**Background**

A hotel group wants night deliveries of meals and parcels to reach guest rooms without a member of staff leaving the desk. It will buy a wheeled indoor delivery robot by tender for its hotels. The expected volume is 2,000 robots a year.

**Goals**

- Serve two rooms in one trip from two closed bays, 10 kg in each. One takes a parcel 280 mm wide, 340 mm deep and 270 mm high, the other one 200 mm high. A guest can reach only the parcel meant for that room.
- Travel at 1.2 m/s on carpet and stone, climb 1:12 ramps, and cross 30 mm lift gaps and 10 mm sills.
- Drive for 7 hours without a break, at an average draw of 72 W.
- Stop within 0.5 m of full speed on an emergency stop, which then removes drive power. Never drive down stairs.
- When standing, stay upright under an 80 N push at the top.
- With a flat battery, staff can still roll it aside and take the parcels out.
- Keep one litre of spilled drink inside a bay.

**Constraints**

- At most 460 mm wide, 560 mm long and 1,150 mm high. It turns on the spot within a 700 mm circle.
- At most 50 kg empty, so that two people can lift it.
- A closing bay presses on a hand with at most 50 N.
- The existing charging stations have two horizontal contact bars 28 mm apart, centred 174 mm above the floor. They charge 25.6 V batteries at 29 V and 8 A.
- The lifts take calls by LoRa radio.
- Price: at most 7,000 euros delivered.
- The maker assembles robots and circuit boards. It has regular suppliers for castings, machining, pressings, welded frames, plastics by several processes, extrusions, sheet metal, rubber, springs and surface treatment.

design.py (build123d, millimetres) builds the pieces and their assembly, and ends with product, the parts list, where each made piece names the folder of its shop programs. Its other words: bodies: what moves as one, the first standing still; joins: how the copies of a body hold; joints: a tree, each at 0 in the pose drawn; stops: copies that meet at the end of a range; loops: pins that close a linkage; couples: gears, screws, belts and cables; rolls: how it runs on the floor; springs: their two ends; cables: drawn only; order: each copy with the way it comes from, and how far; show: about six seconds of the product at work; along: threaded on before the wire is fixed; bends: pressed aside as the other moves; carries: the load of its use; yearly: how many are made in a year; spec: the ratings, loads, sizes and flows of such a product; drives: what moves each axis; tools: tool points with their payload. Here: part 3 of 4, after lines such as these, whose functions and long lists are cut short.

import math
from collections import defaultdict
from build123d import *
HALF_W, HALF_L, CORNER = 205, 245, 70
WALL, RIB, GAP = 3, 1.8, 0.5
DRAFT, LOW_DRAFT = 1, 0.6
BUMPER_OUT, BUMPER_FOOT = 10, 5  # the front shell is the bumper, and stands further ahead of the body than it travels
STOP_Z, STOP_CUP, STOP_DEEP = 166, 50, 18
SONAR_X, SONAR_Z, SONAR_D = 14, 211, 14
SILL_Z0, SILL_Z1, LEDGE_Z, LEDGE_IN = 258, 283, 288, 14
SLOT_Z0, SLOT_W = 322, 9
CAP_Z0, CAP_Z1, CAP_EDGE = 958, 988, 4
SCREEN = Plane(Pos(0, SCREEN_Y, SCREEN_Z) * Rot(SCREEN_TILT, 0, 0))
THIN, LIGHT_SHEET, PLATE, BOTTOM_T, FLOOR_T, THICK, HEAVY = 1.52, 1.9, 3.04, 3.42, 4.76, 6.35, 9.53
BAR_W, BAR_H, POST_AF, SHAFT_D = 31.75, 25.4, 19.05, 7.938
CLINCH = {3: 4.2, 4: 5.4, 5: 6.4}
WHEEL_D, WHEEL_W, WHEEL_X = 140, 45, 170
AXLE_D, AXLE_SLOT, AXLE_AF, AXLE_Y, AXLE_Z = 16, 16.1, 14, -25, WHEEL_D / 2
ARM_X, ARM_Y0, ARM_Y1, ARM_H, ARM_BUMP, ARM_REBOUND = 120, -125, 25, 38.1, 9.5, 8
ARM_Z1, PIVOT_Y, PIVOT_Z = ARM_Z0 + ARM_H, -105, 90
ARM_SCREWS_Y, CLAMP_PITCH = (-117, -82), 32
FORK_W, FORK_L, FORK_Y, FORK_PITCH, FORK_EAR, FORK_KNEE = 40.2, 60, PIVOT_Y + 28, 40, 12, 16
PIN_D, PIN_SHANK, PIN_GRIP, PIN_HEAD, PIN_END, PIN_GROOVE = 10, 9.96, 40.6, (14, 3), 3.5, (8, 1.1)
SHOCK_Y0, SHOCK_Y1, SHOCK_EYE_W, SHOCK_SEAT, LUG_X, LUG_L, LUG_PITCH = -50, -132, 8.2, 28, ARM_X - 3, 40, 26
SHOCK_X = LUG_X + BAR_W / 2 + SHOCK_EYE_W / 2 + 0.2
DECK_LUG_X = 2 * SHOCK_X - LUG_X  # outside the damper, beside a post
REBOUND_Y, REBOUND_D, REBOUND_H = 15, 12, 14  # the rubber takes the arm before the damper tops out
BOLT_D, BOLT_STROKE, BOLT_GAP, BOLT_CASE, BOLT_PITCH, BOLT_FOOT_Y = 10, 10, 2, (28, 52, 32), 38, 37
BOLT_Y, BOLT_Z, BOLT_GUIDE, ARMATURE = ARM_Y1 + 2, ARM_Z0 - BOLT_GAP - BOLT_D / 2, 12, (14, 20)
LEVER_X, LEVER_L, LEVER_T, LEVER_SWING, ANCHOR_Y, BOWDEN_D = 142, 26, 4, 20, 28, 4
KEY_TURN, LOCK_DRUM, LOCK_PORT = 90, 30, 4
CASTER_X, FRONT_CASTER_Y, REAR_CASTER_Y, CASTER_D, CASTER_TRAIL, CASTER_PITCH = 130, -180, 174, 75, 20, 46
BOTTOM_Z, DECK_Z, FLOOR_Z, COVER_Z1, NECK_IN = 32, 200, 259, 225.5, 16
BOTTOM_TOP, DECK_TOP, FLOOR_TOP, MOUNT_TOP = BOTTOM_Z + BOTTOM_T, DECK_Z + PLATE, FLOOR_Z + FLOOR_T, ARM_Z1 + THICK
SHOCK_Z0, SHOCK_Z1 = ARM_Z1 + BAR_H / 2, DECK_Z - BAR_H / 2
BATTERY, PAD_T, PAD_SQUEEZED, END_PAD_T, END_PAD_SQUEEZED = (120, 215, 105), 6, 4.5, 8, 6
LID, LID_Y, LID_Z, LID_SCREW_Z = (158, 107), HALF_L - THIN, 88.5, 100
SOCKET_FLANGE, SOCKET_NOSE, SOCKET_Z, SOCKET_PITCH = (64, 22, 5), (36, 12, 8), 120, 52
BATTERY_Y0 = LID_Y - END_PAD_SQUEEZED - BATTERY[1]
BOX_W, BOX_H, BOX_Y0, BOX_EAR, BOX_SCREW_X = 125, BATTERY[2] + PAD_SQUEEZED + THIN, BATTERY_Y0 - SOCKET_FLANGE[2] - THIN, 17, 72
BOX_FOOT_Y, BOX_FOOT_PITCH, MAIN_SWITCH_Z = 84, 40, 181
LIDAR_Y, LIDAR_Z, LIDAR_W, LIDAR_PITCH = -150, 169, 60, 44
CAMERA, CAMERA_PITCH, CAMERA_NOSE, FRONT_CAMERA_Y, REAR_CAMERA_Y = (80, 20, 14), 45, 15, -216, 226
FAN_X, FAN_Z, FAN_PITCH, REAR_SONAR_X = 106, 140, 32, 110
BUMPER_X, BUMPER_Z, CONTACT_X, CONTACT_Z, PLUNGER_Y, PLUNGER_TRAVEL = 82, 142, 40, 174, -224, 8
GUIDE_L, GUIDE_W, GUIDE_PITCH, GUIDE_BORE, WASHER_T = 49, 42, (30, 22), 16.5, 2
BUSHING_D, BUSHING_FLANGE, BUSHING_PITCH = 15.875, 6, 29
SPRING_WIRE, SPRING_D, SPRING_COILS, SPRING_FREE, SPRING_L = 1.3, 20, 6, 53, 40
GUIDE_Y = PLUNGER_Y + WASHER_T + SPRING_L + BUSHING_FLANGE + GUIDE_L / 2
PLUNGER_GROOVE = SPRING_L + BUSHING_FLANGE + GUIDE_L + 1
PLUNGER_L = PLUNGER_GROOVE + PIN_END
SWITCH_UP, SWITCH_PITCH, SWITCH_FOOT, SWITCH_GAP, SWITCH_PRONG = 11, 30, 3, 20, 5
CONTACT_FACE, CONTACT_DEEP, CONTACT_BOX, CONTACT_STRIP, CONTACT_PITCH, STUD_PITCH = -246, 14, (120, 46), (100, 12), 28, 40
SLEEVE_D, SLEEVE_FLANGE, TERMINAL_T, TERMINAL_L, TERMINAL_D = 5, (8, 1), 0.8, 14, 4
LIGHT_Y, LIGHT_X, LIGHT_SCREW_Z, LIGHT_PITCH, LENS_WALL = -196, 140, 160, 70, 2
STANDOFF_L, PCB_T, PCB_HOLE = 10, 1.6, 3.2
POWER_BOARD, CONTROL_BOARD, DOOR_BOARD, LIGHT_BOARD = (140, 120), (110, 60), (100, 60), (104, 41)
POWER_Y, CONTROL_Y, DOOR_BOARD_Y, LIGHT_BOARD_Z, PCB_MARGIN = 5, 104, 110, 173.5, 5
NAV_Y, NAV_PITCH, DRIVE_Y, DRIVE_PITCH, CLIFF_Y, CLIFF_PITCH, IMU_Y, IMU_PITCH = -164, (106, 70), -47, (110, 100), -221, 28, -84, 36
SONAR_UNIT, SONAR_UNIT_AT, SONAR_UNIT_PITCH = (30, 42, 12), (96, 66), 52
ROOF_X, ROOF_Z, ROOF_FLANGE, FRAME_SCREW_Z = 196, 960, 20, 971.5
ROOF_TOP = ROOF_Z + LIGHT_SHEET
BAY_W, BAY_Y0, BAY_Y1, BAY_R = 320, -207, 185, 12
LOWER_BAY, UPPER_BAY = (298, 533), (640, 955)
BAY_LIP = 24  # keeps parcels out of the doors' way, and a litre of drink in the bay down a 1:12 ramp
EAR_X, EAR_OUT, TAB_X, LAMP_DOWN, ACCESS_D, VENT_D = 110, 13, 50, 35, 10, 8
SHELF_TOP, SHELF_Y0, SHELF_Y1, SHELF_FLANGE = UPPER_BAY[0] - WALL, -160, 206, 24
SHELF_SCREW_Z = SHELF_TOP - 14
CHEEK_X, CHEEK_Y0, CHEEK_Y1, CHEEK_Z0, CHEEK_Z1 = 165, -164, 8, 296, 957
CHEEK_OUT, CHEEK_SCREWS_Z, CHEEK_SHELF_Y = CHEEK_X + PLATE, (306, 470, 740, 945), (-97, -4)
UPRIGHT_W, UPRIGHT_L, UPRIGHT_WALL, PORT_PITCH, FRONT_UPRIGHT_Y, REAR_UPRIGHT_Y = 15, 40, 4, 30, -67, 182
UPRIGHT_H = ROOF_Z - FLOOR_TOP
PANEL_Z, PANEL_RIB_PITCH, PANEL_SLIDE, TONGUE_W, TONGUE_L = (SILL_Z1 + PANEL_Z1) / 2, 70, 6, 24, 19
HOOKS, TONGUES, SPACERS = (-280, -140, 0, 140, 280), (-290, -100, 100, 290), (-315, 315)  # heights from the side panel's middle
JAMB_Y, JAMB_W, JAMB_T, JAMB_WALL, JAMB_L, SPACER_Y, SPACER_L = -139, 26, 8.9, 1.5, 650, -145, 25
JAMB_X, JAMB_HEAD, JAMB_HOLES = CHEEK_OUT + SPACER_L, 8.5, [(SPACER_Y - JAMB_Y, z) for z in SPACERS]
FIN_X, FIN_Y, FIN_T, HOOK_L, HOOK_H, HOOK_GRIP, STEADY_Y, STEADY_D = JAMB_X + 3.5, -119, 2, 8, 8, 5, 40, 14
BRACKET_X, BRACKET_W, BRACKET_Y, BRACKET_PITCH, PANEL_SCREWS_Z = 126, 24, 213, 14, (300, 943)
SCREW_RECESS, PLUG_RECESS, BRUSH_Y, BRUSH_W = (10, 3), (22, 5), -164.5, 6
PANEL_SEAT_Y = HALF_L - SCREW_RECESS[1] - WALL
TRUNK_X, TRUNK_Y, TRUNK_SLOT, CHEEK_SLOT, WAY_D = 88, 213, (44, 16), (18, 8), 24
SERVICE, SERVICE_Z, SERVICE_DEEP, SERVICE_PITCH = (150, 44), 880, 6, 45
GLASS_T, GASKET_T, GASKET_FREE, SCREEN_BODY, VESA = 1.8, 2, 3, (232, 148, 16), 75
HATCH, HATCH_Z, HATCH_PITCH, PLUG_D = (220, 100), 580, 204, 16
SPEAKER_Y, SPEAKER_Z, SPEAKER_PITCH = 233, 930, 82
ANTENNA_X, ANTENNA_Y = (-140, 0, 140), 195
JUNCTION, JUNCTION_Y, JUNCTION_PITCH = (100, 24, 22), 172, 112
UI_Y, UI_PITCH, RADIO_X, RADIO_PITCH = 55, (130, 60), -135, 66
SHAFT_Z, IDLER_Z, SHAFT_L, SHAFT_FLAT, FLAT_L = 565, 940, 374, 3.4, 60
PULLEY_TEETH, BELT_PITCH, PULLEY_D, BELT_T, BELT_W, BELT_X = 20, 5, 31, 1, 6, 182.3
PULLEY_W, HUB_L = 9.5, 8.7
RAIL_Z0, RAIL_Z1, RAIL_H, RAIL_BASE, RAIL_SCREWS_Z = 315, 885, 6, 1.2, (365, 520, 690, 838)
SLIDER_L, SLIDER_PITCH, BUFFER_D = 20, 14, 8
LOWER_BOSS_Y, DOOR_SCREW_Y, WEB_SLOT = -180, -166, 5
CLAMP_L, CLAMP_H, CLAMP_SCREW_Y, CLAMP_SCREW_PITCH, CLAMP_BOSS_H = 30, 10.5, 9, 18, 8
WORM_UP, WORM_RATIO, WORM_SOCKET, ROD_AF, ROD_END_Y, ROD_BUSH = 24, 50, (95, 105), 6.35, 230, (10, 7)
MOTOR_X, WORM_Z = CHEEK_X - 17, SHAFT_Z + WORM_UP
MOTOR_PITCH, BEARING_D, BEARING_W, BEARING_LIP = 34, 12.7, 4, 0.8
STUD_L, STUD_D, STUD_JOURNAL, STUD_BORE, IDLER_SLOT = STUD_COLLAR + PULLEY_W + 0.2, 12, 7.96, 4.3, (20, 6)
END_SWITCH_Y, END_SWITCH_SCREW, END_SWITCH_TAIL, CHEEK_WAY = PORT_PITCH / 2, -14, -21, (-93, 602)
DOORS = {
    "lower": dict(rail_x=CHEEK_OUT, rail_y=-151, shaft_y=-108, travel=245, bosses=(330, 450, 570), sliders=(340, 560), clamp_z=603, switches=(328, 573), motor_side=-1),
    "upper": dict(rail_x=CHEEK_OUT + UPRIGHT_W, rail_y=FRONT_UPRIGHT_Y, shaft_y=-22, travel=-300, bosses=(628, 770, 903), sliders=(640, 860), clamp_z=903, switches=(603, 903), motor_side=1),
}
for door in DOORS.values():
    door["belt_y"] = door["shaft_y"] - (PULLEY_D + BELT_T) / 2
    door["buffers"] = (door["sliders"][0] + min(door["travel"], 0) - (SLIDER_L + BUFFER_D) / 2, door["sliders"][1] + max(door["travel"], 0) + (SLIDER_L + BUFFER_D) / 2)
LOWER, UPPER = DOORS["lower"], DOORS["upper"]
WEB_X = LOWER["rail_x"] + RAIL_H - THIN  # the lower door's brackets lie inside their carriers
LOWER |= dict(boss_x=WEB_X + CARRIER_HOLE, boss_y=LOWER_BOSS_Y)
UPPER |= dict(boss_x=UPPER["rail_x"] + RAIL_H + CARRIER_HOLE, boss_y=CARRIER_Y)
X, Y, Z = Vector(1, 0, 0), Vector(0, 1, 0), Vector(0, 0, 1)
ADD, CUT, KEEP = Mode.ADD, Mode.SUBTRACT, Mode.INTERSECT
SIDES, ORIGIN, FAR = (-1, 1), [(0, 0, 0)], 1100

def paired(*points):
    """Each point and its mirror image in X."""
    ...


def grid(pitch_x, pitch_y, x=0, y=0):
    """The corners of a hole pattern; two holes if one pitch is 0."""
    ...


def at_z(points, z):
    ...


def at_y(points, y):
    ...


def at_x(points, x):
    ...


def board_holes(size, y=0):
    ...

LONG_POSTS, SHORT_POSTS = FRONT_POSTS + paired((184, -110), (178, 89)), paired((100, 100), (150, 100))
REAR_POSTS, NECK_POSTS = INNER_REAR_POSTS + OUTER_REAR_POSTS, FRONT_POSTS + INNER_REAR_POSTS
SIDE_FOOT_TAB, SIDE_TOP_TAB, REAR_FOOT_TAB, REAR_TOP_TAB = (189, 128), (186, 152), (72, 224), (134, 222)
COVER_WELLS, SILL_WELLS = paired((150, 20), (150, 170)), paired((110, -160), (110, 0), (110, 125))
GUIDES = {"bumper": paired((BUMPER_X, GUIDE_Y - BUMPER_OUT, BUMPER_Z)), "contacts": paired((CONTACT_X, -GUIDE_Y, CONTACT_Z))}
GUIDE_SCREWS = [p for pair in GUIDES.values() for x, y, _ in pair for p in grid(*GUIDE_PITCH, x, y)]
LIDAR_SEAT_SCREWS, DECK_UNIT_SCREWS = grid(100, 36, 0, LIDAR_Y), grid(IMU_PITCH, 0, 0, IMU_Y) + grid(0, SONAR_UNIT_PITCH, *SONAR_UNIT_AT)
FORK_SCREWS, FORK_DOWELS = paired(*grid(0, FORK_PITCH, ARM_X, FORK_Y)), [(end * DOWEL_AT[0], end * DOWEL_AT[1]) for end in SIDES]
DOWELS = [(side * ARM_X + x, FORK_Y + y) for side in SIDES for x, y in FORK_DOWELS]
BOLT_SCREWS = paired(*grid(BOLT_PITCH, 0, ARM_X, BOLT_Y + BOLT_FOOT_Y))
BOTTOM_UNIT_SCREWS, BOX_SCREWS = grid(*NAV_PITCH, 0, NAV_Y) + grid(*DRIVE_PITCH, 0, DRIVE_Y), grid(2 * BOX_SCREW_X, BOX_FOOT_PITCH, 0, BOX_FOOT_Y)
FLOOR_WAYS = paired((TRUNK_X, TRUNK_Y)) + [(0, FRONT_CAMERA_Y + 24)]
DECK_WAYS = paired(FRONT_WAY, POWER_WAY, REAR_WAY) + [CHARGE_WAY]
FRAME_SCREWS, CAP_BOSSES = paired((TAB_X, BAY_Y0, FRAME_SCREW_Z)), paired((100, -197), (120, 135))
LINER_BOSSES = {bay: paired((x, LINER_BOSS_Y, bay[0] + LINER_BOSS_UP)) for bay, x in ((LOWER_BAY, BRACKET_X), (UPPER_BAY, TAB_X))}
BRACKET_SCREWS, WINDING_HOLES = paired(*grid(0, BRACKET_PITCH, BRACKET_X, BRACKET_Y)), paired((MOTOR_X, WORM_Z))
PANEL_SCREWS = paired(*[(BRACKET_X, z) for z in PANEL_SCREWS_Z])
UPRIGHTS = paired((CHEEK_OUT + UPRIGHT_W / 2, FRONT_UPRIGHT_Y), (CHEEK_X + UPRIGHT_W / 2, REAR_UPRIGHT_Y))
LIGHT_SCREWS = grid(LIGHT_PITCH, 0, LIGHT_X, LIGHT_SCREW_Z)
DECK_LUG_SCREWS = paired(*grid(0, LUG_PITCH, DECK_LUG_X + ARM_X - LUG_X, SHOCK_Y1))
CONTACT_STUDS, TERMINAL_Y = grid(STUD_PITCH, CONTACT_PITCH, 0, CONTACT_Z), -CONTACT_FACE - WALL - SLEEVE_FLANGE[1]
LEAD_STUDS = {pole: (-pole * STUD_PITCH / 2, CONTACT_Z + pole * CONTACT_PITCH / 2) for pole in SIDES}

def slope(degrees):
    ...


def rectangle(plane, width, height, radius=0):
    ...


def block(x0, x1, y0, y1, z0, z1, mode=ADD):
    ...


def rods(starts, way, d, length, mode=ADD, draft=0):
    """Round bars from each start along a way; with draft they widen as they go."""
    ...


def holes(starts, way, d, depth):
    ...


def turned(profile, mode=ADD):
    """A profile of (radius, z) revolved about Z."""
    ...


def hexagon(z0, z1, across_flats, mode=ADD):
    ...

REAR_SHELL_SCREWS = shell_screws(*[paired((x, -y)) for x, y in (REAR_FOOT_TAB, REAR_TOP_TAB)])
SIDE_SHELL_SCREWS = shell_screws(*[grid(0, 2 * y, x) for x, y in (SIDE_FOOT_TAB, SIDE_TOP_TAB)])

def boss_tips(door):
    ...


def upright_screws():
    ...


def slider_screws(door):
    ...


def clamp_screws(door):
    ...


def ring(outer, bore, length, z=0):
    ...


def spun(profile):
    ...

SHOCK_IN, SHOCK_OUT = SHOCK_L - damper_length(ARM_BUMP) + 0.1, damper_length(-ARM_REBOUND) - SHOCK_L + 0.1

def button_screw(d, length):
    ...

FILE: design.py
def washer_screw(length):
    """M4, with a captive 12 mm washer. Origin: under the washer."""
    with BuildPart() as screw:
        with Locations((0, 0, 1)):
            add(button_screw(4, length))
        rods(ORIGIN, Z, 12, 1)
    return screw.part


def make_slot_nut():
    with BuildPart() as nut:
        extrude(rectangle(Plane.XY, 8, 12, 1), -2)
        extrude(rectangle(Plane.XY, 8, IDLER_SLOT[1] - 0.3), 2.5)
        holes([(0, 0, -2)], Z, 4, 4.5)
    return nut.part


def make_spacer():
    with BuildPart() as spacer:
        hexagon(0, SPACER_L, 8)
        rods(ORIGIN, -Z, 4, 4)
        holes([(0, 0, SPACER_L)], -Z, 4, 10)
    return spacer.part


def tapping_screw(length):
    with BuildPart() as screw:
        turned([(0, -length), (0.35, -length), (1.75, 2.8 - length), (1.75, 0), (3.3, 0), (3.3, 1.7), (2.25, 2.9), (0, 2.9)])
        block(-1.7, 1.7, -0.4, 0.4, 1.3, 3, CUT)
        block(-0.4, 0.4, -1.7, 1.7, 1.3, 3, CUT)
    return screw.part


def clinch_nut(d):
    body, height = {3: (6.3, 1.5), 4: (7.9, 2), 5: (8.7, 2)}[d]
    return spun([(d / 2, -0.9), (CLINCH[d] / 2, -0.9), (CLINCH[d] / 2, 0), (body / 2, 0), (body / 2, height), (d / 2, height)])


def e_clip(groove, thickness):
    with BuildPart() as clip:
        add(ring(2 * groove, groove, thickness))
        block(0, groove, -0.42 * groove, 0.42 * groove, 0, thickness, CUT)
    return clip.part


def hexagon_nut(d, across_flats):
    with BuildPart() as nut:
        hexagon(0, 0.8 * d, across_flats)
        holes(ORIGIN, Z, d, 0.8 * d)
    return nut.part


def make_spring_nut():
    """M3, with a captive conical washer, which is drawn pressed flat."""
    with BuildPart() as nut:
        add(ring(7, 3, 0.6))
        with Locations((0, 0, 0.6)):
            add(hexagon_nut(3, 5.5))
    return nut.part


def plain_pin(d, z0, z1):
    return spun([(0, z0), (d / 2, z0), (d / 2, z1), (0, z1)])


def make_set_screw():
    with BuildPart() as screw:
        turned([(0, -6), (1.5, -6), (2, -5.5), (2, 0), (0, 0)])
        hexagon(-2, 0, 2, CUT)
    return screw.part


# ======== Where each copy sits, in the order of assembly
# Threads that join only metal take medium threadlocker. It cracks ABS and PC: threads in inserts or through plastic have a dry nylon patch

PLACES, BODIES, JOINS, ORDER = defaultdict(list), {"frame": []}, [], []
JOINTS, STOPS, LOOPS, COUPLES, SPRINGS, BENDS, DRIVES, WHEELS = [], [], [], [], [], [], [], []
HANDS = {-1: "left", 1: "right"}
HOME, ABOUT = Location(), Rot(0, 0, 180)


def on(at, z_dir=Z, x_dir=None):
    return Plane(at, x_dir=x_dir, z_dir=z_dir).location


def handed(side, z):
    """Turns a right-hand piece over about its mid-height, so that it serves on the left."""
    return HOME if side > 0 else Pos(0, 0, 2 * z) * Rot(0, 180, 0)


def copy(piece, place, body="frame"):
    PLACES[piece].append(place)
    name = f"{piece}-{len(PLACES[piece])}"
    BODIES.setdefault(body, []).append(name)
    return name


def step(steps, names, way=Z, travel=30):
    if not steps:
        steps.append({"put": names})
    elif isinstance(way, list):
        steps.append({"put": names, "path": [tuple(move) for move in way]})
    else:
        steps.append({"put": names, "from": tuple(way), "travel": travel})


def put(steps, piece, places=HOME, way=Z, travel=30, body="frame", join=None):
    """Fits one copy, or several at once. join: (the copy that takes them, how)."""
    names = [copy(piece, place, body) for place in (places if isinstance(places, list) else [places])]
    step(steps, names, way, travel)
    if join:
        JOINS.extend([name, *join] for name in names)
    return names if isinstance(places, list) else names[0]


def put_group(steps, name, group, way=Z, travel=60):
    steps.append({"group": name, "steps": group})
    step(steps, ["@" + name], way, travel)


def screws(steps, size, points, out, body="frame"):
    """out: the side that the heads are on."""
    return put(steps, f"Screw {size}", [on(p, out) for p in points], out, float(size.split("x")[1]) + 2, body)


def clinch(steps, d, sheet, points, out):
    put(steps, f"Clinch nut M{d}", [on(p, out) for p in points], out, 4, join=(sheet, "press"))


def board_on_standoffs(steps, piece, sheet, size, y, z, up):
    """z: the sheet's far face."""
    points = board_holes(size, y)
    put(steps, "Standoff", [on(p, up) for p in at_z(points, z)], -up, 12, join=(sheet, "press"))
    put(steps, piece, on((0, y, z + up.Z * STANDOFF_L), up, X), up)
    screws(steps, "M3x6", at_z(points, z + up.Z * (STANDOFF_L + PCB_T)), up)


def joint(name, kind, parent, at, axis, **more):
    """Each joint moves the body of its own name."""
    JOINTS.append({"name": name, "type": kind, "on": parent, "moves": name, "at": tuple(at), "axis": tuple(axis), **more})


def fit_caster(steps, name, x, y, parent):
    swivel, wheel = f"{name} swivel", f"{name} caster"
    parts = [copy(piece, Pos(x, y, 0), body) for piece, body in (("Caster plate", parent), ("Caster fork", swivel), ("Caster wheel", wheel))]
    step(steps, parts, -Z)
    for dx, dy in grid(CASTER_PITCH, CASTER_PITCH):  # from below, with the wheel swivelled aside
        put(steps, "Screw M5x12", on((x + dx, y + dy, ARM_Z1 - 5), -Z), [Z * -14, Vector(dx, dy) * 3], body=parent)
    joint(swivel, "hinge", parent, (x, y, ARM_Z1 - 14), Z)
    joint(wheel, "hinge", swivel, (x, y + CASTER_TRAIL, CASTER_D / 2), X)
    WHEELS.append([wheel, parts[2]])


def fit_pin(head, way, body, clip_from=-Y):
    put(ORDER, "Pivot pin", on(head, way), -way, 46, body)
    put(ORDER, "Clip 8", on(Vector(head) + way * PIN_GRIP, way, -clip_from), clip_from, 14, body)


def fit_bolt(side):
    """Its spring shoots it under the arm's tail whenever the robot stands, stops in an emergency or has no power; it is drawn back to travel.

    Shot, it ends the body's nod about the pivots after one degree, and the robot stands on its front casters as one piece.
    """
    name, place = f"{HANDS[side]} bolt", Pos(side * ARM_X, BOLT_Y, BOTTOM_TOP)
    parts = [copy("Bolt case", place), copy("Arm bolt", place, name)]
    step(ORDER, parts)
    joint(name, "slide", "frame", (side * ARM_X, BOLT_Y + BOLT_GUIDE / 2, BOLT_Z), Y, range=[0, BOLT_STROKE])
    STOPS.extend({"joint": name, "at": end, "between": parts} for end in (0, BOLT_STROKE))
    DRIVES.append({"joint": name, "by": parts, "rated": 3, "peak": 3, "speed": 200})

def fit_rocker(side, buffer):
    """A hub motor behind the pivot and a caster ahead of it share the weight.

    The coil-over bears behind the pivot and presses the tyre down, so that the drive wheels carry half of the empty robot.
    """
    hand, x, outward, group = HANDS[side], side * ARM_X, X * side, []
    arm, wheel, rod, damper = (f"{hand} {word}" for word in ("arm", "wheel", "damper rod", "damper"))
    lever, unbolted = f"{hand} brake lever", {f"{hand} bolt": BOLT_STROKE}
    joint(arm, "hinge", "frame", (x, PIVOT_Y, PIVOT_Z), X, range=[-ARM_REBOUND, ARM_BUMP], after=unbolted)
    joint(lever, "hinge", arm, (side * LEVER_X, AXLE_Y, AXLE_Z), -X, range=[0, LEVER_SWING])
    joint(wheel, "hinge", arm, (side * WHEEL_X, AXLE_Y, AXLE_Z), X)
    bar = put(group, "Rocker arm", Pos(x, 0, PIVOT_Z), body=arm)
    BENDS.append([buffer, bar])
    for out in SIDES:
        put(group, "Pivot bush", on((x + out * BAR_W / 2, PIVOT_Y, PIVOT_Z), X * out), X * out, 12, arm, (bar, "press"))
    hub = on((side * WHEEL_X, AXLE_Y, AXLE_Z), outward, Y * side)
    stator, rotor, tyre = copy("Hub stator", hub, arm), copy("Hub rotor", hub, wheel), copy("Tyre", hub, wheel)
    step(group, [stator, rotor, tyre, copy("Brake lever", hub, lever)], -Z)
    clamp_z = AXLE_Z - AXLE_AF / 2 - HEAVY
    put(group, "Axle clamp", Pos(x, AXLE_Y, clamp_z), -Z, body=arm)
    screws(group, "M6x20", at_z(grid(0, CLAMP_PITCH, x, AXLE_Y), clamp_z), -Z, arm)
    put(group, "Arm plate", on((x, 0, ARM_Z1 if side > 0 else ARM_Z1 + HEAVY), Z * side, outward), body=arm)
    screws(group, "M6x20", [(x, y, ARM_Z1 + HEAVY) for y in ARM_SCREWS_Y], Z, arm)
    put(group, "Damper lug", on((side * LUG_X, SHOCK_Y0, SHOCK_Z0), Z, outward), body=arm)
    screws(group, "M5x35", at_z(grid(0, LUG_PITCH, x, SHOCK_Y0), ARM_Z1 + BAR_H), Z, arm)
    fit_caster(group, f"front {hand}", side * CASTER_X, FRONT_CASTER_Y, arm)
    put(group, "Cliff sensor", on((side * CASTER_X, CLIFF_Y, ARM_Z1), -Z, X), -Z, 10, arm)
    screws(group, "M3x6", at_z(grid(CLIFF_PITCH, 0, side * CASTER_X, CLIFF_Y), ARM_Z1 - 2), -Z, arm)
    put_group(ORDER, arm, group, Z, 100)
    fit_pin((x - side * FORK_W / 2, PIVOT_Y, PIVOT_Z), outward, "frame")
    eye, top = Vector(side * SHOCK_X, SHOCK_Y0, SHOCK_Z0), Vector(side * SHOCK_X, SHOCK_Y1, SHOCK_Z1)
    up = (top - eye).normalized()
    parts = [copy("Damper rod", on(eye, up, X), rod), copy("Damper body", on(eye, up, X), damper), copy("Damper spring", on(eye + up * SHOCK_SEAT, up, X), damper)]
    step(ORDER, parts)
    fit_pin((side * (LUG_X - BAR_W / 2), SHOCK_Y0, SHOCK_Z0), outward, arm, Y)
    joint(damper, "hinge", "frame", top, X, range=[-2.5, 2.5], after=unbolted)
    joint(rod, "slide", damper, eye + up * 46, up, range=[-SHOCK_OUT, SHOCK_IN], after=unbolted)
    LOOPS.append({"between": [rod, arm], "at": tuple(eye), "axis": tuple(X)})
    STOPS.extend({"joint": arm, "at": end, "between": parts[:2]} for end in (-ARM_REBOUND, ARM_BUMP))
    SPRINGS.append({"copy": parts[2], "from": [rod, tuple(eye + up * SHOCK_SEAT)], "to": [damper, tuple(top - up * SHOCK_SEAT)]})
    DRIVES.append({"joint": wheel, "by": [stator, rotor], "rated": 5, "peak": 10, "speed": 984, "brake": True})  # 164 rpm: 1.2 m/s
    WHEELS.append([wheel, tyre])


def fit_battery_box():
    group, wall_y = [], BOX_Y0 + THIN
    box = put(group, "Battery box", Pos(0, 0, BOTTOM_TOP))
    clinch(group, 4, box, paired((BOX_SCREW_X, LID_Y - THIN, LID_SCREW_Z)), -Y)
    put(group, "Battery pad", [Pos(p) for p in paired((40, BATTERY_Y0 + BATTERY[1] / 2, BOTTOM_TOP + BOX_H - THIN - PAD_T))], -Z, join=(box, "glue"))
    put(group, "Battery socket", on((0, wall_y, SOCKET_Z), Y, X), Y)
    screws(group, "M3x6", paired((SOCKET_PITCH / 2, BOX_Y0, SOCKET_Z)), -Y)
    put_group(ORDER, "battery box", group)
    screws(ORDER, "M4x8", at_z(BOX_SCREWS, BOTTOM_TOP + THIN), Z)


def fit_chassis():
    plate = put(ORDER, "Bottom plate", Pos(0, 0, BOTTOM_Z))
    clinch(ORDER, 5, plate, at_z(FORK_SCREWS, BOTTOM_Z), -Z)
    clinch(ORDER, 4, plate, at_z(BOTTOM_UNIT_SCREWS + BOX_SCREWS + BOLT_SCREWS, BOTTOM_Z), -Z)
    clinch(ORDER, 4, plate, at_z(grid(2 * SIDE_FOOT_TAB[0], 2 * SIDE_FOOT_TAB[1]) + paired(REAR_FOOT_TAB), BOTTOM_TOP), Z)
    put(ORDER, "Dowel", [Pos(p) for p in at_z(DOWELS, BOTTOM_Z)], join=(plate, "press"))
    put(ORDER, "Pivot bracket", [Pos(p) for p in paired((ARM_X, FORK_Y, BOTTOM_TOP))])
    screws(ORDER, "M5x10", at_z(FORK_SCREWS, BOTTOM_TOP + PLATE), Z)
    buffers = put(ORDER, "Rebound buffer", [Pos(p) for p in paired((ARM_X, REBOUND_Y, BOTTOM_TOP))])
    for side in SIDES:
        fit_bolt(side)
    screws(ORDER, "M4x8", at_z(BOLT_SCREWS, BOTTOM_TOP + 2), Z)
    for side, buffer in zip(SIDES, buffers):
        fit_rocker(side, buffer)
    put(ORDER, "Navigation computer", Pos(0, NAV_Y, BOTTOM_TOP))
    put(ORDER, "Servo drive", Pos(0, DRIVE_Y, BOTTOM_TOP))
    screws(ORDER, "M4x8", at_z(BOTTOM_UNIT_SCREWS, BOTTOM_TOP + 2), Z)
    fit_battery_box()
    put(ORDER, "Long post", [Pos(p) for p in at_z(LONG_POSTS, BOTTOM_TOP)])
    screws(ORDER, "M8x16", at_z(LONG_POSTS, BOTTOM_Z), -Z)
    put(ORDER, "Short post", [Pos(p) for p in at_z(SHORT_POSTS, BOTTOM_TOP)])
    screws(ORDER, "M8x16", at_z(SHORT_POSTS, BOTTOM_Z), -Z)
    for side, hand in HANDS.items():
        group, posts = [], [(x, y) for x, y in REAR_POSTS if x * side > 0]
        put(group, "Caster mount", on((0, 0, ARM_Z1 if side > 0 else MOUNT_TOP), Z * side, X * side))
        fit_caster(group, f"rear {hand}", side * CASTER_X, REAR_CASTER_Y, "frame")
        put(group, "Rear post", [Pos(p) for p in at_z(posts, MOUNT_TOP)])
        screws(group, "M8x20", at_z(posts, ARM_Z1), -Z)
        put_group(ORDER, f"{hand} caster mount", group)
    screws(ORDER, "M8x20", at_z(SHORT_POSTS, MOUNT_TOP), Z)


def fit_battery():
    """Slides in last, from behind, on the standing robot. No lead moves with it."""
    put(ORDER, "Battery", Pos(0, BATTERY_Y0, BOTTOM_TOP), Y, BATTERY[1] + 15)
    group = []
    lid = put(group, "Battery lid", on((0, HALF_L, LID_Z), -Y, X))
    put(group, "End pad", on((0, LID_Y, LID_Z), -Y, X), -Y, join=(lid, "glue"))
    put_group(ORDER, "battery lid", group, Y)
    screws(ORDER, "M4x8", paired((BOX_SCREW_X, HALF_L, LID_SCREW_Z)), Y)


def fit_guide(steps, piece, centre):
    """Returns its ball bushing."""
    group, inward = [], Y if centre.Y < 0 else -Y
    outer, inner = (centre + inward * (end * GUIDE_L / 2) for end in SIDES)
    guide = put(group, piece, Pos(centre.X, centre.Y, DECK_Z) * (HOME if centre.Y < 0 else ABOUT))
    bushing = put(group, "Plunger bush", on(outer, -inward, X), -inward, GUIDE_L + 5)
    screws(group, "M4x10", [outer - inward * BUSHING_FLANGE + X * (side * BUSHING_PITCH / 2) for side in SIDES], -inward)
    put(group, "Optical switch", on(inner, inward, Z.cross(inward)), inward)
    screws(group, "M3x6", [inner + inward * SWITCH_FOOT + Vector(side * SWITCH_PITCH / 2, 0, SWITCH_UP) for side in SIDES], inward)
    put_group(steps, guide.lower(), group, -Z)
    return bushing


def fit_deck():
    """Returns the ball bushings of the bumper and of the contacts."""
    group = []
    deck = put(group, "Deck plate", Pos(0, 0, DECK_Z))
    tabs = grid(2 * SIDE_TOP_TAB[0], 2 * SIDE_TOP_TAB[1]) + paired(REAR_TOP_TAB)
    clinch(group, 4, deck, at_z(tabs + LIDAR_SEAT_SCREWS + GUIDE_SCREWS, DECK_TOP), Z)
    clinch(group, 5, deck, at_z(DECK_LUG_SCREWS, DECK_TOP), Z)
    clinch(group, 4, deck, at_z(COVER_WELLS, DECK_Z), -Z)
    clinch(group, 3, deck, at_z(DECK_UNIT_SCREWS, DECK_Z), -Z)
    put(group, "Deck grommet", [Pos(p) for p in at_z(DECK_WAYS, DECK_Z)], Z, 8, join=(deck, "snap"))
    board_on_standoffs(group, "Power board", deck, POWER_BOARD, POWER_Y, DECK_Z, Z)
    board_on_standoffs(group, "Control board", deck, CONTROL_BOARD, CONTROL_Y, DECK_Z, Z)
    put(group, "Inertial unit", Pos(0, IMU_Y, DECK_TOP))
    put(group, "Sonar controller", Pos(*SONAR_UNIT_AT, DECK_TOP))
    screws(group, "M3x8", at_z(DECK_UNIT_SCREWS, DECK_TOP + 2), Z)
    put(group, "Damper lug", [on((side * DECK_LUG_X, SHOCK_Y1, SHOCK_Z1), Z, X * side) for side in SIDES], -Z)
    screws(group, "M5x35", at_z(DECK_LUG_SCREWS, DECK_Z - BAR_H), -Z)
    bushings = {name: [fit_guide(group, piece, Vector(p)) for p in GUIDES[name]] for name, piece in (("bumper", "Plunger guide"), ("contacts", "Contact guide"))}
    screws(group, "M4x8", at_z(GUIDE_SCREWS, DECK_Z - PLATE), -Z)
    sub = []
    put(sub, "Lidar seat", Pos(0, LIDAR_Y, LIDAR_Z - THIN))
    put(sub, "Lidar", Pos(0, LIDAR_Y, LIDAR_Z))
    screws(sub, "M3x6", at_z(grid(LIDAR_PITCH, LIDAR_PITCH, 0, LIDAR_Y), LIDAR_Z - THIN), -Z)
    put_group(group, "lidar", sub, -Z)
    screws(group, "M4x8", at_z(LIDAR_SEAT_SCREWS, DECK_Z - THIN), -Z)
    put(group, "Depth camera", Pos(0, REAR_CAMERA_Y, DECK_TOP))  # finds the dock, and watches the floor while the robot backs
    screws(group, "M3x8", at_z(grid(CAMERA_PITCH, 0, 0, REAR_CAMERA_Y), DECK_Z), -Z)
    put_group(ORDER, "deck", group, Z, 90)
    screws(ORDER, "M8x16", at_z([p for p in LONG_POSTS + REAR_POSTS if p not in NECK_POSTS], DECK_TOP), Z)
    for side in SIDES:
        fit_pin((side * (DECK_LUG_X + BAR_W / 2), SHOCK_Y1, SHOCK_Z1), X * -side, "frame")
    put(ORDER, "Post stud", [Pos(p) for p in at_z(NECK_POSTS, DECK_Z + 16.5)])
    put(ORDER, "Neck post", [Pos(p) for p in at_z(NECK_POSTS, DECK_TOP)])
    put(ORDER, "Base cover", HOME, Z, 60)
    screws(ORDER, "M4x8", at_z(COVER_WELLS, DECK_TOP + WALL), Z)
    return bushings


def fit_plungers(name, group, holder, bushings):
    """Hangs the bumper or the contact carrier on two sprung plungers. They break their beams after 2 mm, and end on rubber."""
    centres = [Vector(p) for p in GUIDES[name]]
    inward = Y if centres[0].Y < 0 else -Y
    feet = [centre - inward * (GUIDE_Y - PLUNGER_Y) for centre in centres]
    seats = [foot + inward * WASHER_T for foot in feet]
    put(group, "Insert M8", [on(foot, inward) for foot in feet], inward, 15, name, (holder, "press"))
    put(group, "Washer", [on(foot, inward) for foot in feet], inward, 12, name)
    plungers = put(group, "Plunger", [on(seat, inward) for seat in seats], inward, 15, name)
    buffers = [put(group, "Plunger buffer", on(seat, inward), inward, PLUNGER_L + 2, name, (plunger, "press")) for seat, plunger in zip(seats, plungers)]
    springs = put(group, "Plunger spring", [on(seat, inward) for seat in seats], inward, PLUNGER_L + 2, name)
    put_group(ORDER, name, group, -inward, 80)
    clips = put(ORDER, "Clip 8", [on(seat + inward * PLUNGER_GROOVE, inward, Z) for seat in seats], -Z, 14, name)
    joint(name, "slide", "frame", centres[1], inward, range=[0, PLUNGER_TRAVEL])
    STOPS.append({"joint": name, "at": 0, "between": [clips[0], bushings[name][0]]})
    STOPS.append({"joint": name, "at": PLUNGER_TRAVEL, "between": [buffers[0], bushings[name][0]]})
    SPRINGS.extend({"copy": spring, "from": [name, tuple(seat)], "to": ["frame", tuple(seat + inward * SPRING_L)]} for spring, seat in zip(springs, seats))


def fit_sonars(group, shell, x, y, body):
    out = Y if y > 0 else -Y
    for side in SIDES:
        place = on((side * x, y, SONAR_Z), out)
        sleeve = put(group, "Sonar sleeve", place, -out, 14, body, (shell, "press"))
        put(group, "Sonar", place, out, 12, body, (sleeve, "press"))


def fit_bumper(bushings):
    group, ahead, face_y, light_y = [], Pos(0, -BUMPER_OUT, 0), -HALF_L - BUMPER_OUT, LIGHT_Y - BUMPER_OUT
    shell, cup = put(group, "Base front shell", ahead, body="bumper"), Vector(0, face_y + STOP_DEEP, STOP_Z)
    put(group, "Insert M3", [on(p, Y) for p in at_y(paired(*LIGHT_SCREWS), light_y - LENS_WALL)], Y, 8, "bumper", (shell, "press"))
    put(group, "Corner window", ahead, Y, 30, "bumper", (shell, "glue"))
    fit_sonars(group, shell, SONAR_X, face_y, "bumper")
    put(group, "Stop ring", on(cup, -Y), -Y, body="bumper")
    put(group, "Stop button", on(cup - Y * 1.5, -Y), -Y, 50, "bumper")
    put(group, "Stop nut", on(cup + Y * WALL, Y), Y, 40, "bumper")
    for side in SIDES:
        put(group, f"{HANDS[side].title()} lens", ahead, Y, 55, "bumper")
        put(group, "Light board", on((side * LIGHT_X, light_y + PCB_T, LIGHT_BOARD_Z), -Y, X), Y, body="bumper")
    screws(group, "M3x8", at_y(paired(*LIGHT_SCREWS), light_y + PCB_T), Y, "bumper")
    fit_plungers("bumper", group, shell, bushings)


def fit_brake_release(steps):
    """A quarter turn of the main switch's key lifts both brakes through Bowden cables, without power. The lock keeps the key until they are on again."""
    name, at = "brake release", (-FAN_X, HALF_L, MAIN_SWITCH_Z)
    parts = [copy("Release lock", on(at, Y, X)), copy("Release barrel", on(at, Y, X), name)]
    step(steps, parts, Y, 40)
    joint(name, "hinge", "frame", at, Y, range=[0, KEY_TURN], holds_by=parts)
    STOPS.extend({"joint": name, "at": end, "between": parts} for end in (0, KEY_TURN))
    COUPLES.extend({"follows": f"{hand} brake lever", "drive": name, "ratio": LEVER_SWING / KEY_TURN, "cable": True} for hand in HANDS.values())


def fit_base_skin(bushings):
    """The shells' screws are reached from below, past the casters, and drawn to 0.8 N m: 10 MPa under their washers."""
    for side, place in zip(SIDES, (ABOUT, HOME)):
        put(ORDER, "Base side shell", place, X * side)
        put(ORDER, "Washer screw M4x10", [on((side * x, y, z), -Z) for x, y, z in SIDE_SHELL_SCREWS], -Z, DECK_Z)
    fit_bumper(bushings)
    group = []
    holder = put(group, "Contact carrier", ABOUT, body="contacts")
    for pole, z in (("minus", CONTACT_Z - CONTACT_PITCH / 2), ("plus", CONTACT_Z + CONTACT_PITCH / 2)):
        sub = []
        strip = put(sub, "Charging contact", on((0, -CONTACT_FACE, z), Y, X), body="contacts")
        put(sub, "Contact stud", [on(p, -Y) for p in paired((STUD_PITCH / 2, THIN - CONTACT_FACE, z))], Y, 14, "contacts", (strip, "press"))
        put_group(group, f"{pole} contact", sub, Y)
    put(group, "Contact sleeve", [on(p, -Y) for p in at_y(CONTACT_STUDS, -CONTACT_FACE)], -Y, body="contacts")
    put(group, "Ring terminal", [on((x, TERMINAL_Y, z), -Y, X * pole) for pole, (x, z) in LEAD_STUDS.items()], -Y, body="contacts")
    put(group, "Spring nut", [on((x, TERMINAL_Y - TERMINAL_T * ((x, z) in LEAD_STUDS.values()), z), -Y) for x, z in CONTACT_STUDS], -Y, body="contacts")
    fit_plungers("contacts", group, holder, bushings)
    group, fan_y = [], HALF_L - WALL - 10
    shell = put(group, "Base rear shell", ABOUT)
    fit_sonars(group, shell, REAR_SONAR_X, HALF_L, "frame")
    put(group, "Fan", on((-FAN_X, fan_y, FAN_Z), -Y, X), -Y)
    screws(group, "3.5x19", at_y(grid(FAN_PITCH, FAN_PITCH, -FAN_X, FAN_Z), fan_y - 10), -Y)
    put(group, "Main switch", on((FAN_X, HALF_L, MAIN_SWITCH_Z), Y, X), Y, 40)
    fit_brake_release(group)
    put(group, "Stop nut", [on(p, -Y, X) for p in paired((FAN_X, HALF_L - WALL, MAIN_SWITCH_Z))], -Y, 40)
    put_group(ORDER, "base rear shell", group, Y, 80)
    for x, y, z in REAR_SHELL_SCREWS:
        put(ORDER, "Washer screw M4x10", on((x, -y, z), -Z), [Z * -100, X * math.copysign(40, -x), Z * -100] if z > BOTTOM_Z else -Z)


def fit_body_frame():
    """Returns the cheeks, by side."""
    group, cheeks = [], {}
    floor = put(group, "Floor plate", Pos(0, 0, FLOOR_Z))
    put(group, "Floor grommet", [Pos(p) for p in at_z(FLOOR_WAYS, FLOOR_Z)], Z, 8, join=(floor, "snap"))
    # This camera looks ahead through the lidar slot, above the scan: it sees the floor from 0.45 m on, and the robot's full height from 1.8 m
    put(group, "Depth camera", on((0, FRONT_CAMERA_Y, FLOOR_Z), -Z, X), -Z)
    screws(group, "M3x8", at_z(grid(CAMERA_PITCH, 0, 0, FRONT_CAMERA_Y), FLOOR_TOP), Z)
    put(group, "Front upright", [Pos(p) for p in at_z(UPRIGHTS[:2], FLOOR_TOP)])
    put(group, "Rear upright", [Pos(p) for p in at_z(UPRIGHTS[2:], FLOOR_TOP)])
    screws(group, "M5x16", at_z(upright_screws(), FLOOR_Z), -Z)
    put_group(ORDER, "body floor", group)
    screws(ORDER, "M8x20", at_z(NECK_POSTS, FLOOR_TOP), Z)
    group = []
    sill = put(group, "Sill")
    put(group, "Insert M4", [Pos(p) for p in at_z(BRACKET_SCREWS, LEDGE_Z)], Z, 10, join=(sill, "press"))
    for side, hand in HANDS.items():
        sub = []
        bracket = put(sub, "Sill bracket", Pos(side * BRACKET_X, BRACKET_Y, LEDGE_Z))
        clinch(sub, 4, bracket, [(side * BRACKET_X, PANEL_SEAT_Y - THIN, PANEL_SCREWS_Z[0])], -Y)
        put_group(group, f"{hand} sill bracket", sub)
    screws(group, "M4x8", at_z(BRACKET_SCREWS, LEDGE_Z + THIN), Z)
    put_group(ORDER, "sill", group, Z, UPRIGHT_H + 10)
    screws(ORDER, "M4x8", at_z(SILL_WELLS, FLOOR_TOP + WALL), Z)
    for side in SIDES:
        cheeks[side] = put(ORDER, "Cheek", on((CHEEK_X if side > 0 else -CHEEK_OUT, 0, 0), X, Y), X * -side)
        screws(ORDER, "M4x8", [(side * CHEEK_X, FRONT_UPRIGHT_Y, z) for z in CHEEK_SCREWS_Z], X * -side)
    put(ORDER, "Cheek grommet", on((CHEEK_X, *CHEEK_WAY), X, Z), -X, 8, join=(cheeks[1], "snap"))
    return cheeks


def fit_carrier(name, door, side):
    """Sliders and belt clamp are screwed to it on the bench; then it runs down its rail, and the high buffer shuts it in."""
    group, panel, out, web = [], f"{name} door", X * side, side * (door["rail_x"] + RAIL_H)
    face, fixings = web + side * THIN, clamp_screws(door)
    if door is LOWER:
        plate = put(group, "Lower carrier", Pos(min(web, face), 0, 0), body=panel)
        put(group, "Clamp stud", [on(p, out) for p in at_x(fixings, web)], -out, 14, panel, (plate, "press"))
        door["clamp"] = put(group, "Belt clamp", on((face, door["belt_y"], door["clamp_z"]), out, Y.cross(out)), out, body=panel)
        put(group, "Nut M2.5", [on(p, out) for p in at_x(fixings, face + side * CLAMP_BOSS_H)], out, body=panel)
    else:
        put(group, f"Upper {HANDS[side]} carrier", Pos(web, 0, 0), body=panel)
        door["clamp"] = put(group, "Belt clamp", on((web, door["belt_y"], door["clamp_z"]), -out, out.cross(Y)), -out, body=panel)
        screws(group, "3.5x9.5", at_x(fixings, face), out, panel)
    sliders = put(group, "Slider", [on((side * door["rail_x"], door["rail_y"], z), out, Y * side) for z in door["sliders"]], -out, body=panel)
    screws(group, "M3x4", at_x(slider_screws(door), face), out, panel)
    low, high = (on((side * (door["rail_x"] + RAIL_BASE), door["rail_y"], z), out) for z in door["buffers"])
    buffers = [put(ORDER, "Door buffer", low, out, 12)]
    put_group(ORDER, f"{name} {HANDS[side]} carrier", group, Z, RAIL_Z1 + SLIDER_L - door["sliders"][0])
    buffers.append(put(ORDER, "Door buffer", high, out, 12))
    if door is UPPER:
        ORDER[-1]["aside"] = {part: (0, 0, door["travel"]) for move in group for part in move["put"]}  # the carrier rests on its low buffer
    ends = (0, door["travel"]) if door["travel"] > 0 else (-door["travel"], 0)
    STOPS.extend({"joint": panel, "at": end, "between": list(pair)} for end, pair in zip(ends, zip(sliders, buffers)))


def fit_winding_rod(body, door):
    """A turn moves the door 2 mm: a cordless driver opens it in 15 s."""
    group, x = [], door["motor_side"] * MOTOR_X
    bar = put(group, "Long winding rod" if door is LOWER else "Short winding rod", on((x, door["shaft_y"] + WORM_SOCKET[0], WORM_Z), Y, X), body=body)
    put(group, "Rod bush", on((x, SHELF_Y1 - LIGHT_SHEET - GAP, WORM_Z), Y, X), Y, 30, body, (bar, "press"))
    put_group(ORDER, f"{body} rod", group, Y)


def fit_door_drive(name, door, cheeks):
    """A worm gearmotor turns the cross shaft, and a belt at each end lifts one edge of the door."""
    panel, shaft, y, motor_side = f"{name} door", f"{name} shaft", door["shaft_y"], door["motor_side"]
    joint(panel, "slide", "frame", (door["rail_x"] + RAIL_H / 2, door["rail_y"], door["sliders"][0]), Z * math.copysign(1, door["travel"]), range=[0, abs(door["travel"])])
    joint(shaft, "hinge", "frame", (0, y, SHAFT_Z), X)
    door["pulleys"] = {}
    for side in SIDES:
        place = on((side * CHEEK_OUT, y, SHAFT_Z), X * side)
        outer, inner = copy("Bearing outer", place), copy("Bearing inner", place, shaft)
        step(ORDER, [outer, inner], X * side, 8)
        JOINS.append([outer, cheeks[side], "press"])
    place, worm = Pos(motor_side * MOTOR_X, y, SHAFT_Z), f"{name} worm"
    motor, rotor = [copy("Gearmotor", place), copy("Gearmotor output", place, shaft)], copy("Gearmotor worm", place, worm)
    step(ORDER, [*motor, rotor], X * -motor_side)
    joint(worm, "hinge", "frame", (motor_side * MOTOR_X, y + 50, WORM_Z), Y)
    COUPLES.append({"follows": worm, "drive": shaft, "ratio": WORM_RATIO, "between": [rotor, motor[1]], "unit": True})
    fit_winding_rod(worm, door)
    screws(ORDER, "M4x8", at_x(grid(MOTOR_PITCH, MOTOR_PITCH, y, SHAFT_Z), motor_side * CHEEK_OUT), X * motor_side)
    put(ORDER, "Cross shaft", Pos(0, y, SHAFT_Z), X * -motor_side, SHAFT_L, shaft)
    DRIVES.append({"joint": panel, "by": motor, "rated": 33, "peak": 33, "speed": 100, "brake": True})
    for side in SIDES:
        out = X * side
        door["pulleys"][side] = put(ORDER, "Pulley", on((side * BELT_X, y, SHAFT_Z), out, Y * side), out, body=shaft)
        put(ORDER, "Set screw", Pos(side * (BELT_X - PULLEY_W / 2 - 4), y, SHAFT_Z + SHAFT_FLAT + 6), Z, 10, shaft)
        seat = Plane((side * door["rail_x"], door["rail_y"], 0), Y * side, out)
        put(ORDER, "Rail", seat.location, out)
        screws(ORDER, "M3x5", [seat.from_local_coords((0, z, RAIL_BASE)) for z in RAIL_SCREWS_Z], out)
        if side != motor_side:
            put(ORDER, "End switch", [seat.location * Pos(side * END_SWITCH_Y, z, 0) for z in door["switches"]], out)
            screws(ORDER, "M3x6", [seat.from_local_coords((side * END_SWITCH_Y, z + END_SWITCH_SCREW, SWITCH_FOOT)) for z in door["switches"]], out)


def fit_belts(name, door):
    """Each idler is drawn up its slot and locked from outside, once the rear panel and a side panel are off."""
    shaft, y = f"{name} shaft", door["shaft_y"]
    for side, hand in HANDS.items():
        out, body = X * side, f"{name} {hand} idler"
        put(ORDER, "Slot nut", on((side * CHEEK_X, y, IDLER_Z), out, Z), -out)
        put(ORDER, "Idler stud", on((side * CHEEK_OUT, y, IDLER_Z), out), out)
        idler = put(ORDER, "Idler", on((side * BELT_X, y, IDLER_Z), out), out, body=body)
        put(ORDER, "Washer screw M4x25", on((side * (CHEEK_OUT + STUD_L), y, IDLER_Z), out), out)
        joint(body, "hinge", "frame", (side * BELT_X, y, IDLER_Z), X)
        belt = copy("Belt", on((side * BELT_X, y, SHAFT_Z), X, Y))
        ORDER.append({"put": [belt], "in_place": "wound"})  # an endless belt, laid on while its idler is slack
        COUPLES.append({"follows": body, "drive": shaft, "between": [idler, door["pulleys"][side]], "belt": belt})
    ratio = -math.copysign(360 / (PULLEY_TEETH * BELT_PITCH), door["travel"])
    COUPLES.insert(0, {"follows": shaft, "drive": f"{name} door", "ratio": ratio, "between": [door["pulleys"][1], door["clamp"]], "belt": belt})


def fit_shelf():
    group, rows = [], [(y, SHELF_SCREW_Z) for y in (*CHEEK_SHELF_Y, REAR_UPRIGHT_Y)]
    shelf = put(group, "Shelf", Pos(0, 0, SHELF_TOP))
    for side in SIDES:
        clinch(group, 4, shelf, at_x(rows, side * (CHEEK_X - LIGHT_SHEET)), X * -side)
    put(group, "Cable saddle", [on(p, Y, X) for p in paired((TRUNK_X, SHELF_Y1, SHELF_TOP - 10))], Y, join=(shelf, "glue"))
    socket_screws, socket_z = grid(JUNCTION_PITCH, 0, 0, JUNCTION_Y), SHELF_TOP - STANDOFF_L
    put(group, "Standoff", [on(p, -Z) for p in at_z(socket_screws, SHELF_TOP)], Z, 12, join=(shelf, "press"))
    board_on_standoffs(group, "Door board", shelf, DOOR_BOARD, DOOR_BOARD_Y, SHELF_TOP, -Z)
    put(group, "Trunk socket", on((0, JUNCTION_Y, socket_z), -Z, X), -Z)
    screws(group, "M3x6", at_z(socket_screws, socket_z - 2), -Z)
    put_group(ORDER, "shelf", group, Y, 340)
    for side in SIDES:
        screws(ORDER, "M4x8", at_x(rows[:2], side * CHEEK_OUT), X * side)
        screws(ORDER, "M4x20", at_x(rows[2:], side * (CHEEK_X + UPRIGHT_W)), X * side)


def fit_roof():
    group, unit_screws = [], grid(*UI_PITCH, 0, UI_Y) + grid(0, RADIO_PITCH, RADIO_X, UI_Y)
    roof = put(group, "Roof plate", Pos(0, 0, ROOF_Z))
    clinch(group, 4, roof, [Vector(p) + Y * LIGHT_SHEET for p in FRAME_SCREWS], Y)
    clinch(group, 4, roof, paired((BRACKET_X, PANEL_SEAT_Y - LIGHT_SHEET, PANEL_SCREWS_Z[1])), -Y)
    clinch(group, 3, roof, at_z(unit_screws, ROOF_Z), -Z)
    put(group, "Roof grommet", [Pos(p) for p in paired((TRUNK_X, TRUNK_Y, ROOF_Z))], Z, 8, join=(roof, "snap"))
    put(group, "Screen computer", Pos(0, UI_Y, ROOF_TOP))
    put(group, "Lift radio", Pos(RADIO_X, UI_Y, ROOF_TOP))
    screws(group, "M3x6", at_z(unit_screws, ROOF_TOP + 2), Z)
    put_group(ORDER, "roof", group)
    screws(ORDER, "M5x12", at_z(upright_screws(), ROOF_TOP), Z)


def fit_front():
    """Each liner is solvent-cemented to the frame all round its mouth and in its trough, so that floor and lip make one tight basin.

    The screwed ears hold them while the cement sets. Frame and liners slide in as one, and are screwed from the front and from behind.
    """
    group = []
    frame = put(group, "Front frame")
    for name, (_, z1) in (("Lower", LOWER_BAY), ("Upper", UPPER_BAY)):
        tub = put(group, f"{name} liner", HOME, Y, join=(frame, "glue"))
        screws(group, "3.5x13", paired((EAR_X, BAY_Y0 - WALL, z1 + EAR_OUT)), -Y)
        put(group, "Bay lamp", on((0, BAY_Y1 - WALL, z1 - LAMP_DOWN), -Y, X), -Y, 400, join=(tub, "glue"))
    put_group(ORDER, "front", group, -Y, 420)
    screws(ORDER, "M4x8", [Vector(p) - Y * WALL for p in FRAME_SCREWS], -Y)
    put(ORDER, "Blanking plug", [Pos(p) for p in at_z(NECK_POSTS, LOWER_BAY[0])], [Z * (BAY_LIP + 10), Y * -HALF_L * 2], join=("Lower liner-1", "snap"))
    for bay, t in ((LOWER_BAY, THIN), (UPPER_BAY, LIGHT_SHEET)):
        screws(ORDER, "3.5x9.5", [Vector(p) + Y * t for p in LINER_BOSSES[bay]], Y)

def fit_door(name, door):
    """The worm holds the carriers at their height. The lower door is screwed to them from the sides, the upper one from behind."""
    group, body, tips = [], f"{name} door", boss_tips(door)
    panel, heads = put(group, f"{name.title()} door", body=body), [Vector(p) + Y * THIN for p in tips]
    put(group, "Insert M3", [on(p, Y) for p in tips], Y, 8, body, (panel, "press"))
    if door is UPPER:
        put_group(ORDER, body, group, -Y, 80)
        put(ORDER, "Screw M3x6", [on(p, Y) for p in heads], Y, 2 * HALF_L, body)
        return
    fixings = [(DOOR_SCREW_Y, z) for z in door["bosses"]]
    for side, hand in HANDS.items():
        sub, inward = [], X * -side
        bracket = put(sub, "Door bracket", handed(side, door["bosses"][1]) * Pos(WEB_X, 0, 0), body=body)
        put(sub, "Clinch nut M3", [on(p, inward) for p in at_x(fixings, side * WEB_X)], inward, 4, body, (bracket, "press"))
        put_group(group, f"{hand} door bracket", sub, Y, 30)
    screws(group, "M3x6", heads, Y, body)
    put_group(ORDER, body, group, -Y, 80)
    for side in SIDES:
        screws(ORDER, "M3x5", at_x(fixings, side * (WEB_X + 2 * THIN)), X * side, body)


def fit_cap():
    group, up, back = [], SCREEN.z_dir, SCREEN.offset(-GLASS_T - SCREEN_BODY[2] - THIN)
    cap = put(group, "Cap")
    put(group, "Screen gasket", SCREEN.offset(-GLASS_T - GASKET_T).location, join=(cap, "glue"))
    step(group, [copy("Screen", SCREEN.location), copy("Display", SCREEN.location)], up)
    put(group, "Screen bracket", back.location, -up, 50)
    screws(group, "M4x8", [back.from_local_coords(p) for p in grid(VESA, VESA)], -up)
    put(group, "Antenna", [on((x, ANTENNA_Y, CAP_Z1 - WALL), -Z, X) for x in ANTENNA_X], -Z, join=(cap, "glue"))
    put_group(ORDER, "cap", group)
    put(ORDER, "Screw 3.5x13", [on(p, -Z) for p in at_z(CAP_BOSSES, ROOF_Z)], [Z * -60, Y * -HALF_L * 2])
    ORDER[-1]["aside"] = {name: (0, 0, UPPER["travel"]) for name in BODIES["upper door"]}  # from inside the upper bay, with its door run down


def fit_side_panel(side):
    """It comes off with the cap on and the doors shut: the rear panel uncovers its screws, and it slides back off the jamb."""
    group, out, place, spacers = [], X * side, handed(side, PANEL_Z), [(SPACER_Y, PANEL_Z + z) for z in SPACERS]
    put(ORDER, "Spacer", [on(p, out, Z) for p in at_x(spacers, side * CHEEK_OUT)], out, 8)
    put(ORDER, "Jamb", place * Pos(JAMB_X, JAMB_Y, PANEL_Z), out)
    put(ORDER, "Screw M4x8", [on(p, out) for p in at_x(spacers, side * (JAMB_X + JAMB_WALL))], out, 20)
    panel = put(group, "Side panel", place)
    seat = (side * (HALF_W - WALL + (FIN_Y + GAP - BRUSH_Y - BRUSH_W) * slope(LOW_DRAFT)), BRUSH_Y, (UPPER["bosses"][-1] + SLOT_Z0) / 2)
    put(group, "Brush strip", on(seat, -out, out.cross(Y)), -out, join=(panel, "glue"))
    put_group(ORDER, f"{HANDS[side]} panel", group, [Y * PANEL_SLIDE, out * 50])
    screws(ORDER, "M4x8", [(side * (CHEEK_X + UPRIGHT_W + WALL), REAR_UPRIGHT_Y, PANEL_Z + z) for z in TONGUES], out)


def fit_rear_panel():
    group, floor_y = [], HALF_L - SERVICE_DEEP
    panel, hatch_screws = put(group, "Rear panel", ABOUT), grid(HATCH_PITCH, 0, 0, HATCH_Z)
    put(group, "Insert M3", [on(p, Y) for p in at_y(hatch_screws, HALF_L - WALL)], Y, 10, join=(panel, "press"))
    put(group, "Speaker", on((0, SPEAKER_Y, SPEAKER_Z), -Y, X), -Y)
    screws(group, "3.5x9.5", at_y(grid(SPEAKER_PITCH, 0, 0, SPEAKER_Z), SPEAKER_Y - 2), -Y)
    for k, piece in ((-1, "Power button"), (0, "Service port"), (1, "Release button")):
        put(group, piece, on((k * SERVICE_PITCH, floor_y, SERVICE_Z), Y, X), Y, 40)
        put(group, "Button nut", on((k * SERVICE_PITCH, floor_y - WALL, SERVICE_Z), -Y), -Y)
    put(group, "Blanking plug", [on(p, Y) for p in at_y(WINDING_HOLES, HALF_L - PLUG_RECESS[1])], Y, 15, join=(panel, "snap"))
    put_group(ORDER, "rear panel", group, Y, 80)
    screws(ORDER, "M4x8", at_y(PANEL_SCREWS, PANEL_SEAT_Y + WALL), Y)
    put(ORDER, "Service hatch", on((0, HALF_L - WALL, HATCH_Z), Y, X), Y)
    screws(ORDER, "M3x8", at_y(hatch_screws, HALF_L), Y)


fit_chassis()
fit_base_skin(fit_deck())
CHEEKS = fit_body_frame()
for door_name, door in DOORS.items():
    fit_door_drive(door_name, door, CHEEKS)
fit_shelf()
for door_name, door in DOORS.items():
    for side in SIDES:
        fit_carrier(door_name, door, side)
for door_name, door in DOORS.items():
    fit_belts(door_name, door)
fit_roof()
fit_front()
for door_name, door in DOORS.items():
    fit_door(door_name, door)
fit_cap()
for side in SIDES:
    fit_side_panel(side)
fit_rear_panel()
fit_battery()


# ======== Wiring
#
# Rail      Source                                         Feeds
# 25.6 V    battery with its 30 A fuse; main switch        relay K1; behind resetting fuses, both wheel brakes (0.5 A) and the soft switch
# switched  25.6 V through the soft switch, 2.2 A          converters, stop loop and timer, K1's coil, light bars, arm bolts (0.4 A), the door board's controller
# drives    25.6 V through relay K1, 22 A peak             servo drive (20 A peak); door bridges, end switches and bay lamps (2 A peak)
# 12 V      power board, 3 A                               navigation computer with both cameras, lidar, screen computer, screen
# 5 V       power board, 3 A                               control board, fan, ultrasonic controller, cliff, optical and inertial sensors
# charge    dock, 29 V 8 A, through three diodes           battery, whose BMS ends the charge and reports charge, current and temperature over CAN
# The power button closes the soft switch and the control board holds it; once it lets go, nothing draws current.
# The stop button's second contact is wired to the servo drive's quick-stop input and to the control board: the arm bolts shoot, the wheels
# ramp down at 1.7 m/s2 (0.7 s and 0.42 m from 1.2 m/s, which asks a friction of 0.39 empty and 0.43 laden), and a closing door backs off 80 mm.
# Its first contact feeds a hardware timer, which after 1.05 s opens K1 and drops both spring brakes.
# The drives' rail is precharged before K1 closes and is read back, so a welded contact is found and bars travel.
# Each hub motor and its encoder reach one channel of the servo drive, and its brake the power board. The release button lifts both brakes
# by wire, also when the robot is stopped or off; its second pole tells the control board to free the drive. Without a battery the key lifts them.
# Both arm bolts reach one switch on the control board. It pulls brakes and bolts in at full voltage, and holds them by pulses at a half and a third of it.
# Each bolt's own switch reports on a third wire of its lead that the bolt is fully shot.
# Load in W: electronics with their converters 36, light bars 4.3, brakes 3.2, bolts 1.3, relay 1, rolling on carpet 26; the 512 Wh pack gives these 72 for 7.1 h when new, but only 5.7 h when aged to 80 %.
# The front camera finds stairs and obstacles beyond the 0.45 m that a stop takes. On ramps the robot runs at 0.5 m/s, and wherever a camera
# has not seen the floor at 0.3 m/s, from which the cliff sensors stop it within their 61 mm of lead on the casters.
# It also keeps to 0.3 m/s wherever someone could step into the 0.42 m ahead of it.
# Each door motor, its Hall encoder, two end switches and a bay lamp reach the door board, which reverses a door that stalls.
# CAN links drive, battery, boards, ultrasonic controller and navigation computer.
# The trunk's leads are plugged into the base before the floor plate goes on, and end in plugs behind the service hatch.

# Where the plugs stand on each board.
POWER_PLUGS = {"battery": (58, 15), "drive": (-58, 15), "charge": (40, 53), "control": (12, 53), "doors": (-18, 53), "screen": (-44, 53)}
POWER_PLUGS |= {name: (22 * k - 44, -53) for k, name in enumerate(("stop", "left brake", "gauge", "right brake", "computer"))}
CONTROL_PLUGS = {"supply": (48, 0), "drive": (-48, 0), "sonar": (38.5, -24), "bolts": (-38.5, -24)}
CONTROL_PLUGS |= {f"{hand} {name}": (side * (5.5 + 11 * k), -24) for side, hand in HANDS.items() for k, name in enumerate(("cliff", "bumper", "light"))}
CONTROL_PLUGS |= {name: (15 * k - 37.5, 24) for k, name in enumerate(("left dock", "fan", "inertial", "release", "power", "right dock"))}
TRUNK_PLUGS = {"ethernet": -40, "screen": -24, "camera": 0, "power": 24, "release": 40}
DOOR_PLUGS = {"supply": (0, -23), "lower motor": (-22, 23), "upper motor": (22, 23), "lower lamp": (28, -23), "upper lamp": (-28, -23)}
DOOR_PLUGS |= {f"{name} switch {k}": (-43 * door["motor_side"], 16 * k - 8) for name, door in DOORS.items() for k in range(2)}
LIGHT_PLUG, POLE_PITCH = (0, LIGHT_SCREW_Z - LIGHT_BOARD_Z), 7.2
LOOM_Z, LOW_LOOM_Z, MID_LOOM_Z, ROOF_LOOM_Z = 247, 163, 590, 974
CABLES = []


def cable(d, *points, start="frame", bend=None, end="frame", finish="black rubber"):
    """Straight runs between the points, with bends of 3.2 diameters. start, bend, end: the bodies that its first end, first bend and last end are on."""
    points = [Vector(p) for p in points]
    ways = [(b - a).normalized() for a, b in zip(points, points[1:])]
    through = [[start, tuple(points[0]), tuple(ways[0])]]
    for corner, before, after in zip(points[1:], ways, ways[1:]):
        tangent = 3.2 * d * slope(before.get_angle(after) / 2)
        body = (bend or start) if len(through) == 1 else "frame"
        through += [[body, tuple(corner - before * tangent), tuple(before)], [body, tuple(corner + after * tangent), tuple(after)]]
    CABLES.append({"d": d, "finish": finish, "through": through + [[end, tuple(points[-1]), tuple(ways[-1])]]})


def to_power(plug, dx=0, dy=0, z=LOOM_Z):
    x, y = POWER_PLUGS[plug]
    return [(x + dx, POWER_Y + y + dy, height) for height in (z, DECK_Z + STANDOFF_L + PCB_T)]


def to_control(plug, z=LOOM_Z, dx=0):
    x, y = CONTROL_PLUGS[plug]
    return [(x + dx, CONTROL_Y + y, height) for height in (z, DECK_Z + STANDOFF_L + PCB_T)]


def to_door_board(plug, z=MID_LOOM_Z):
    x, y = DOOR_PLUGS[plug]
    return [(x, DOOR_BOARD_Y - y, height) for height in (z, SHELF_TOP - STANDOFF_L - PCB_T)]


def from_navigation(x):
    return [(x, NAV_Y - 45, 62), (x, NAV_Y - 66, 62), (x, NAV_Y - 66, 95)]
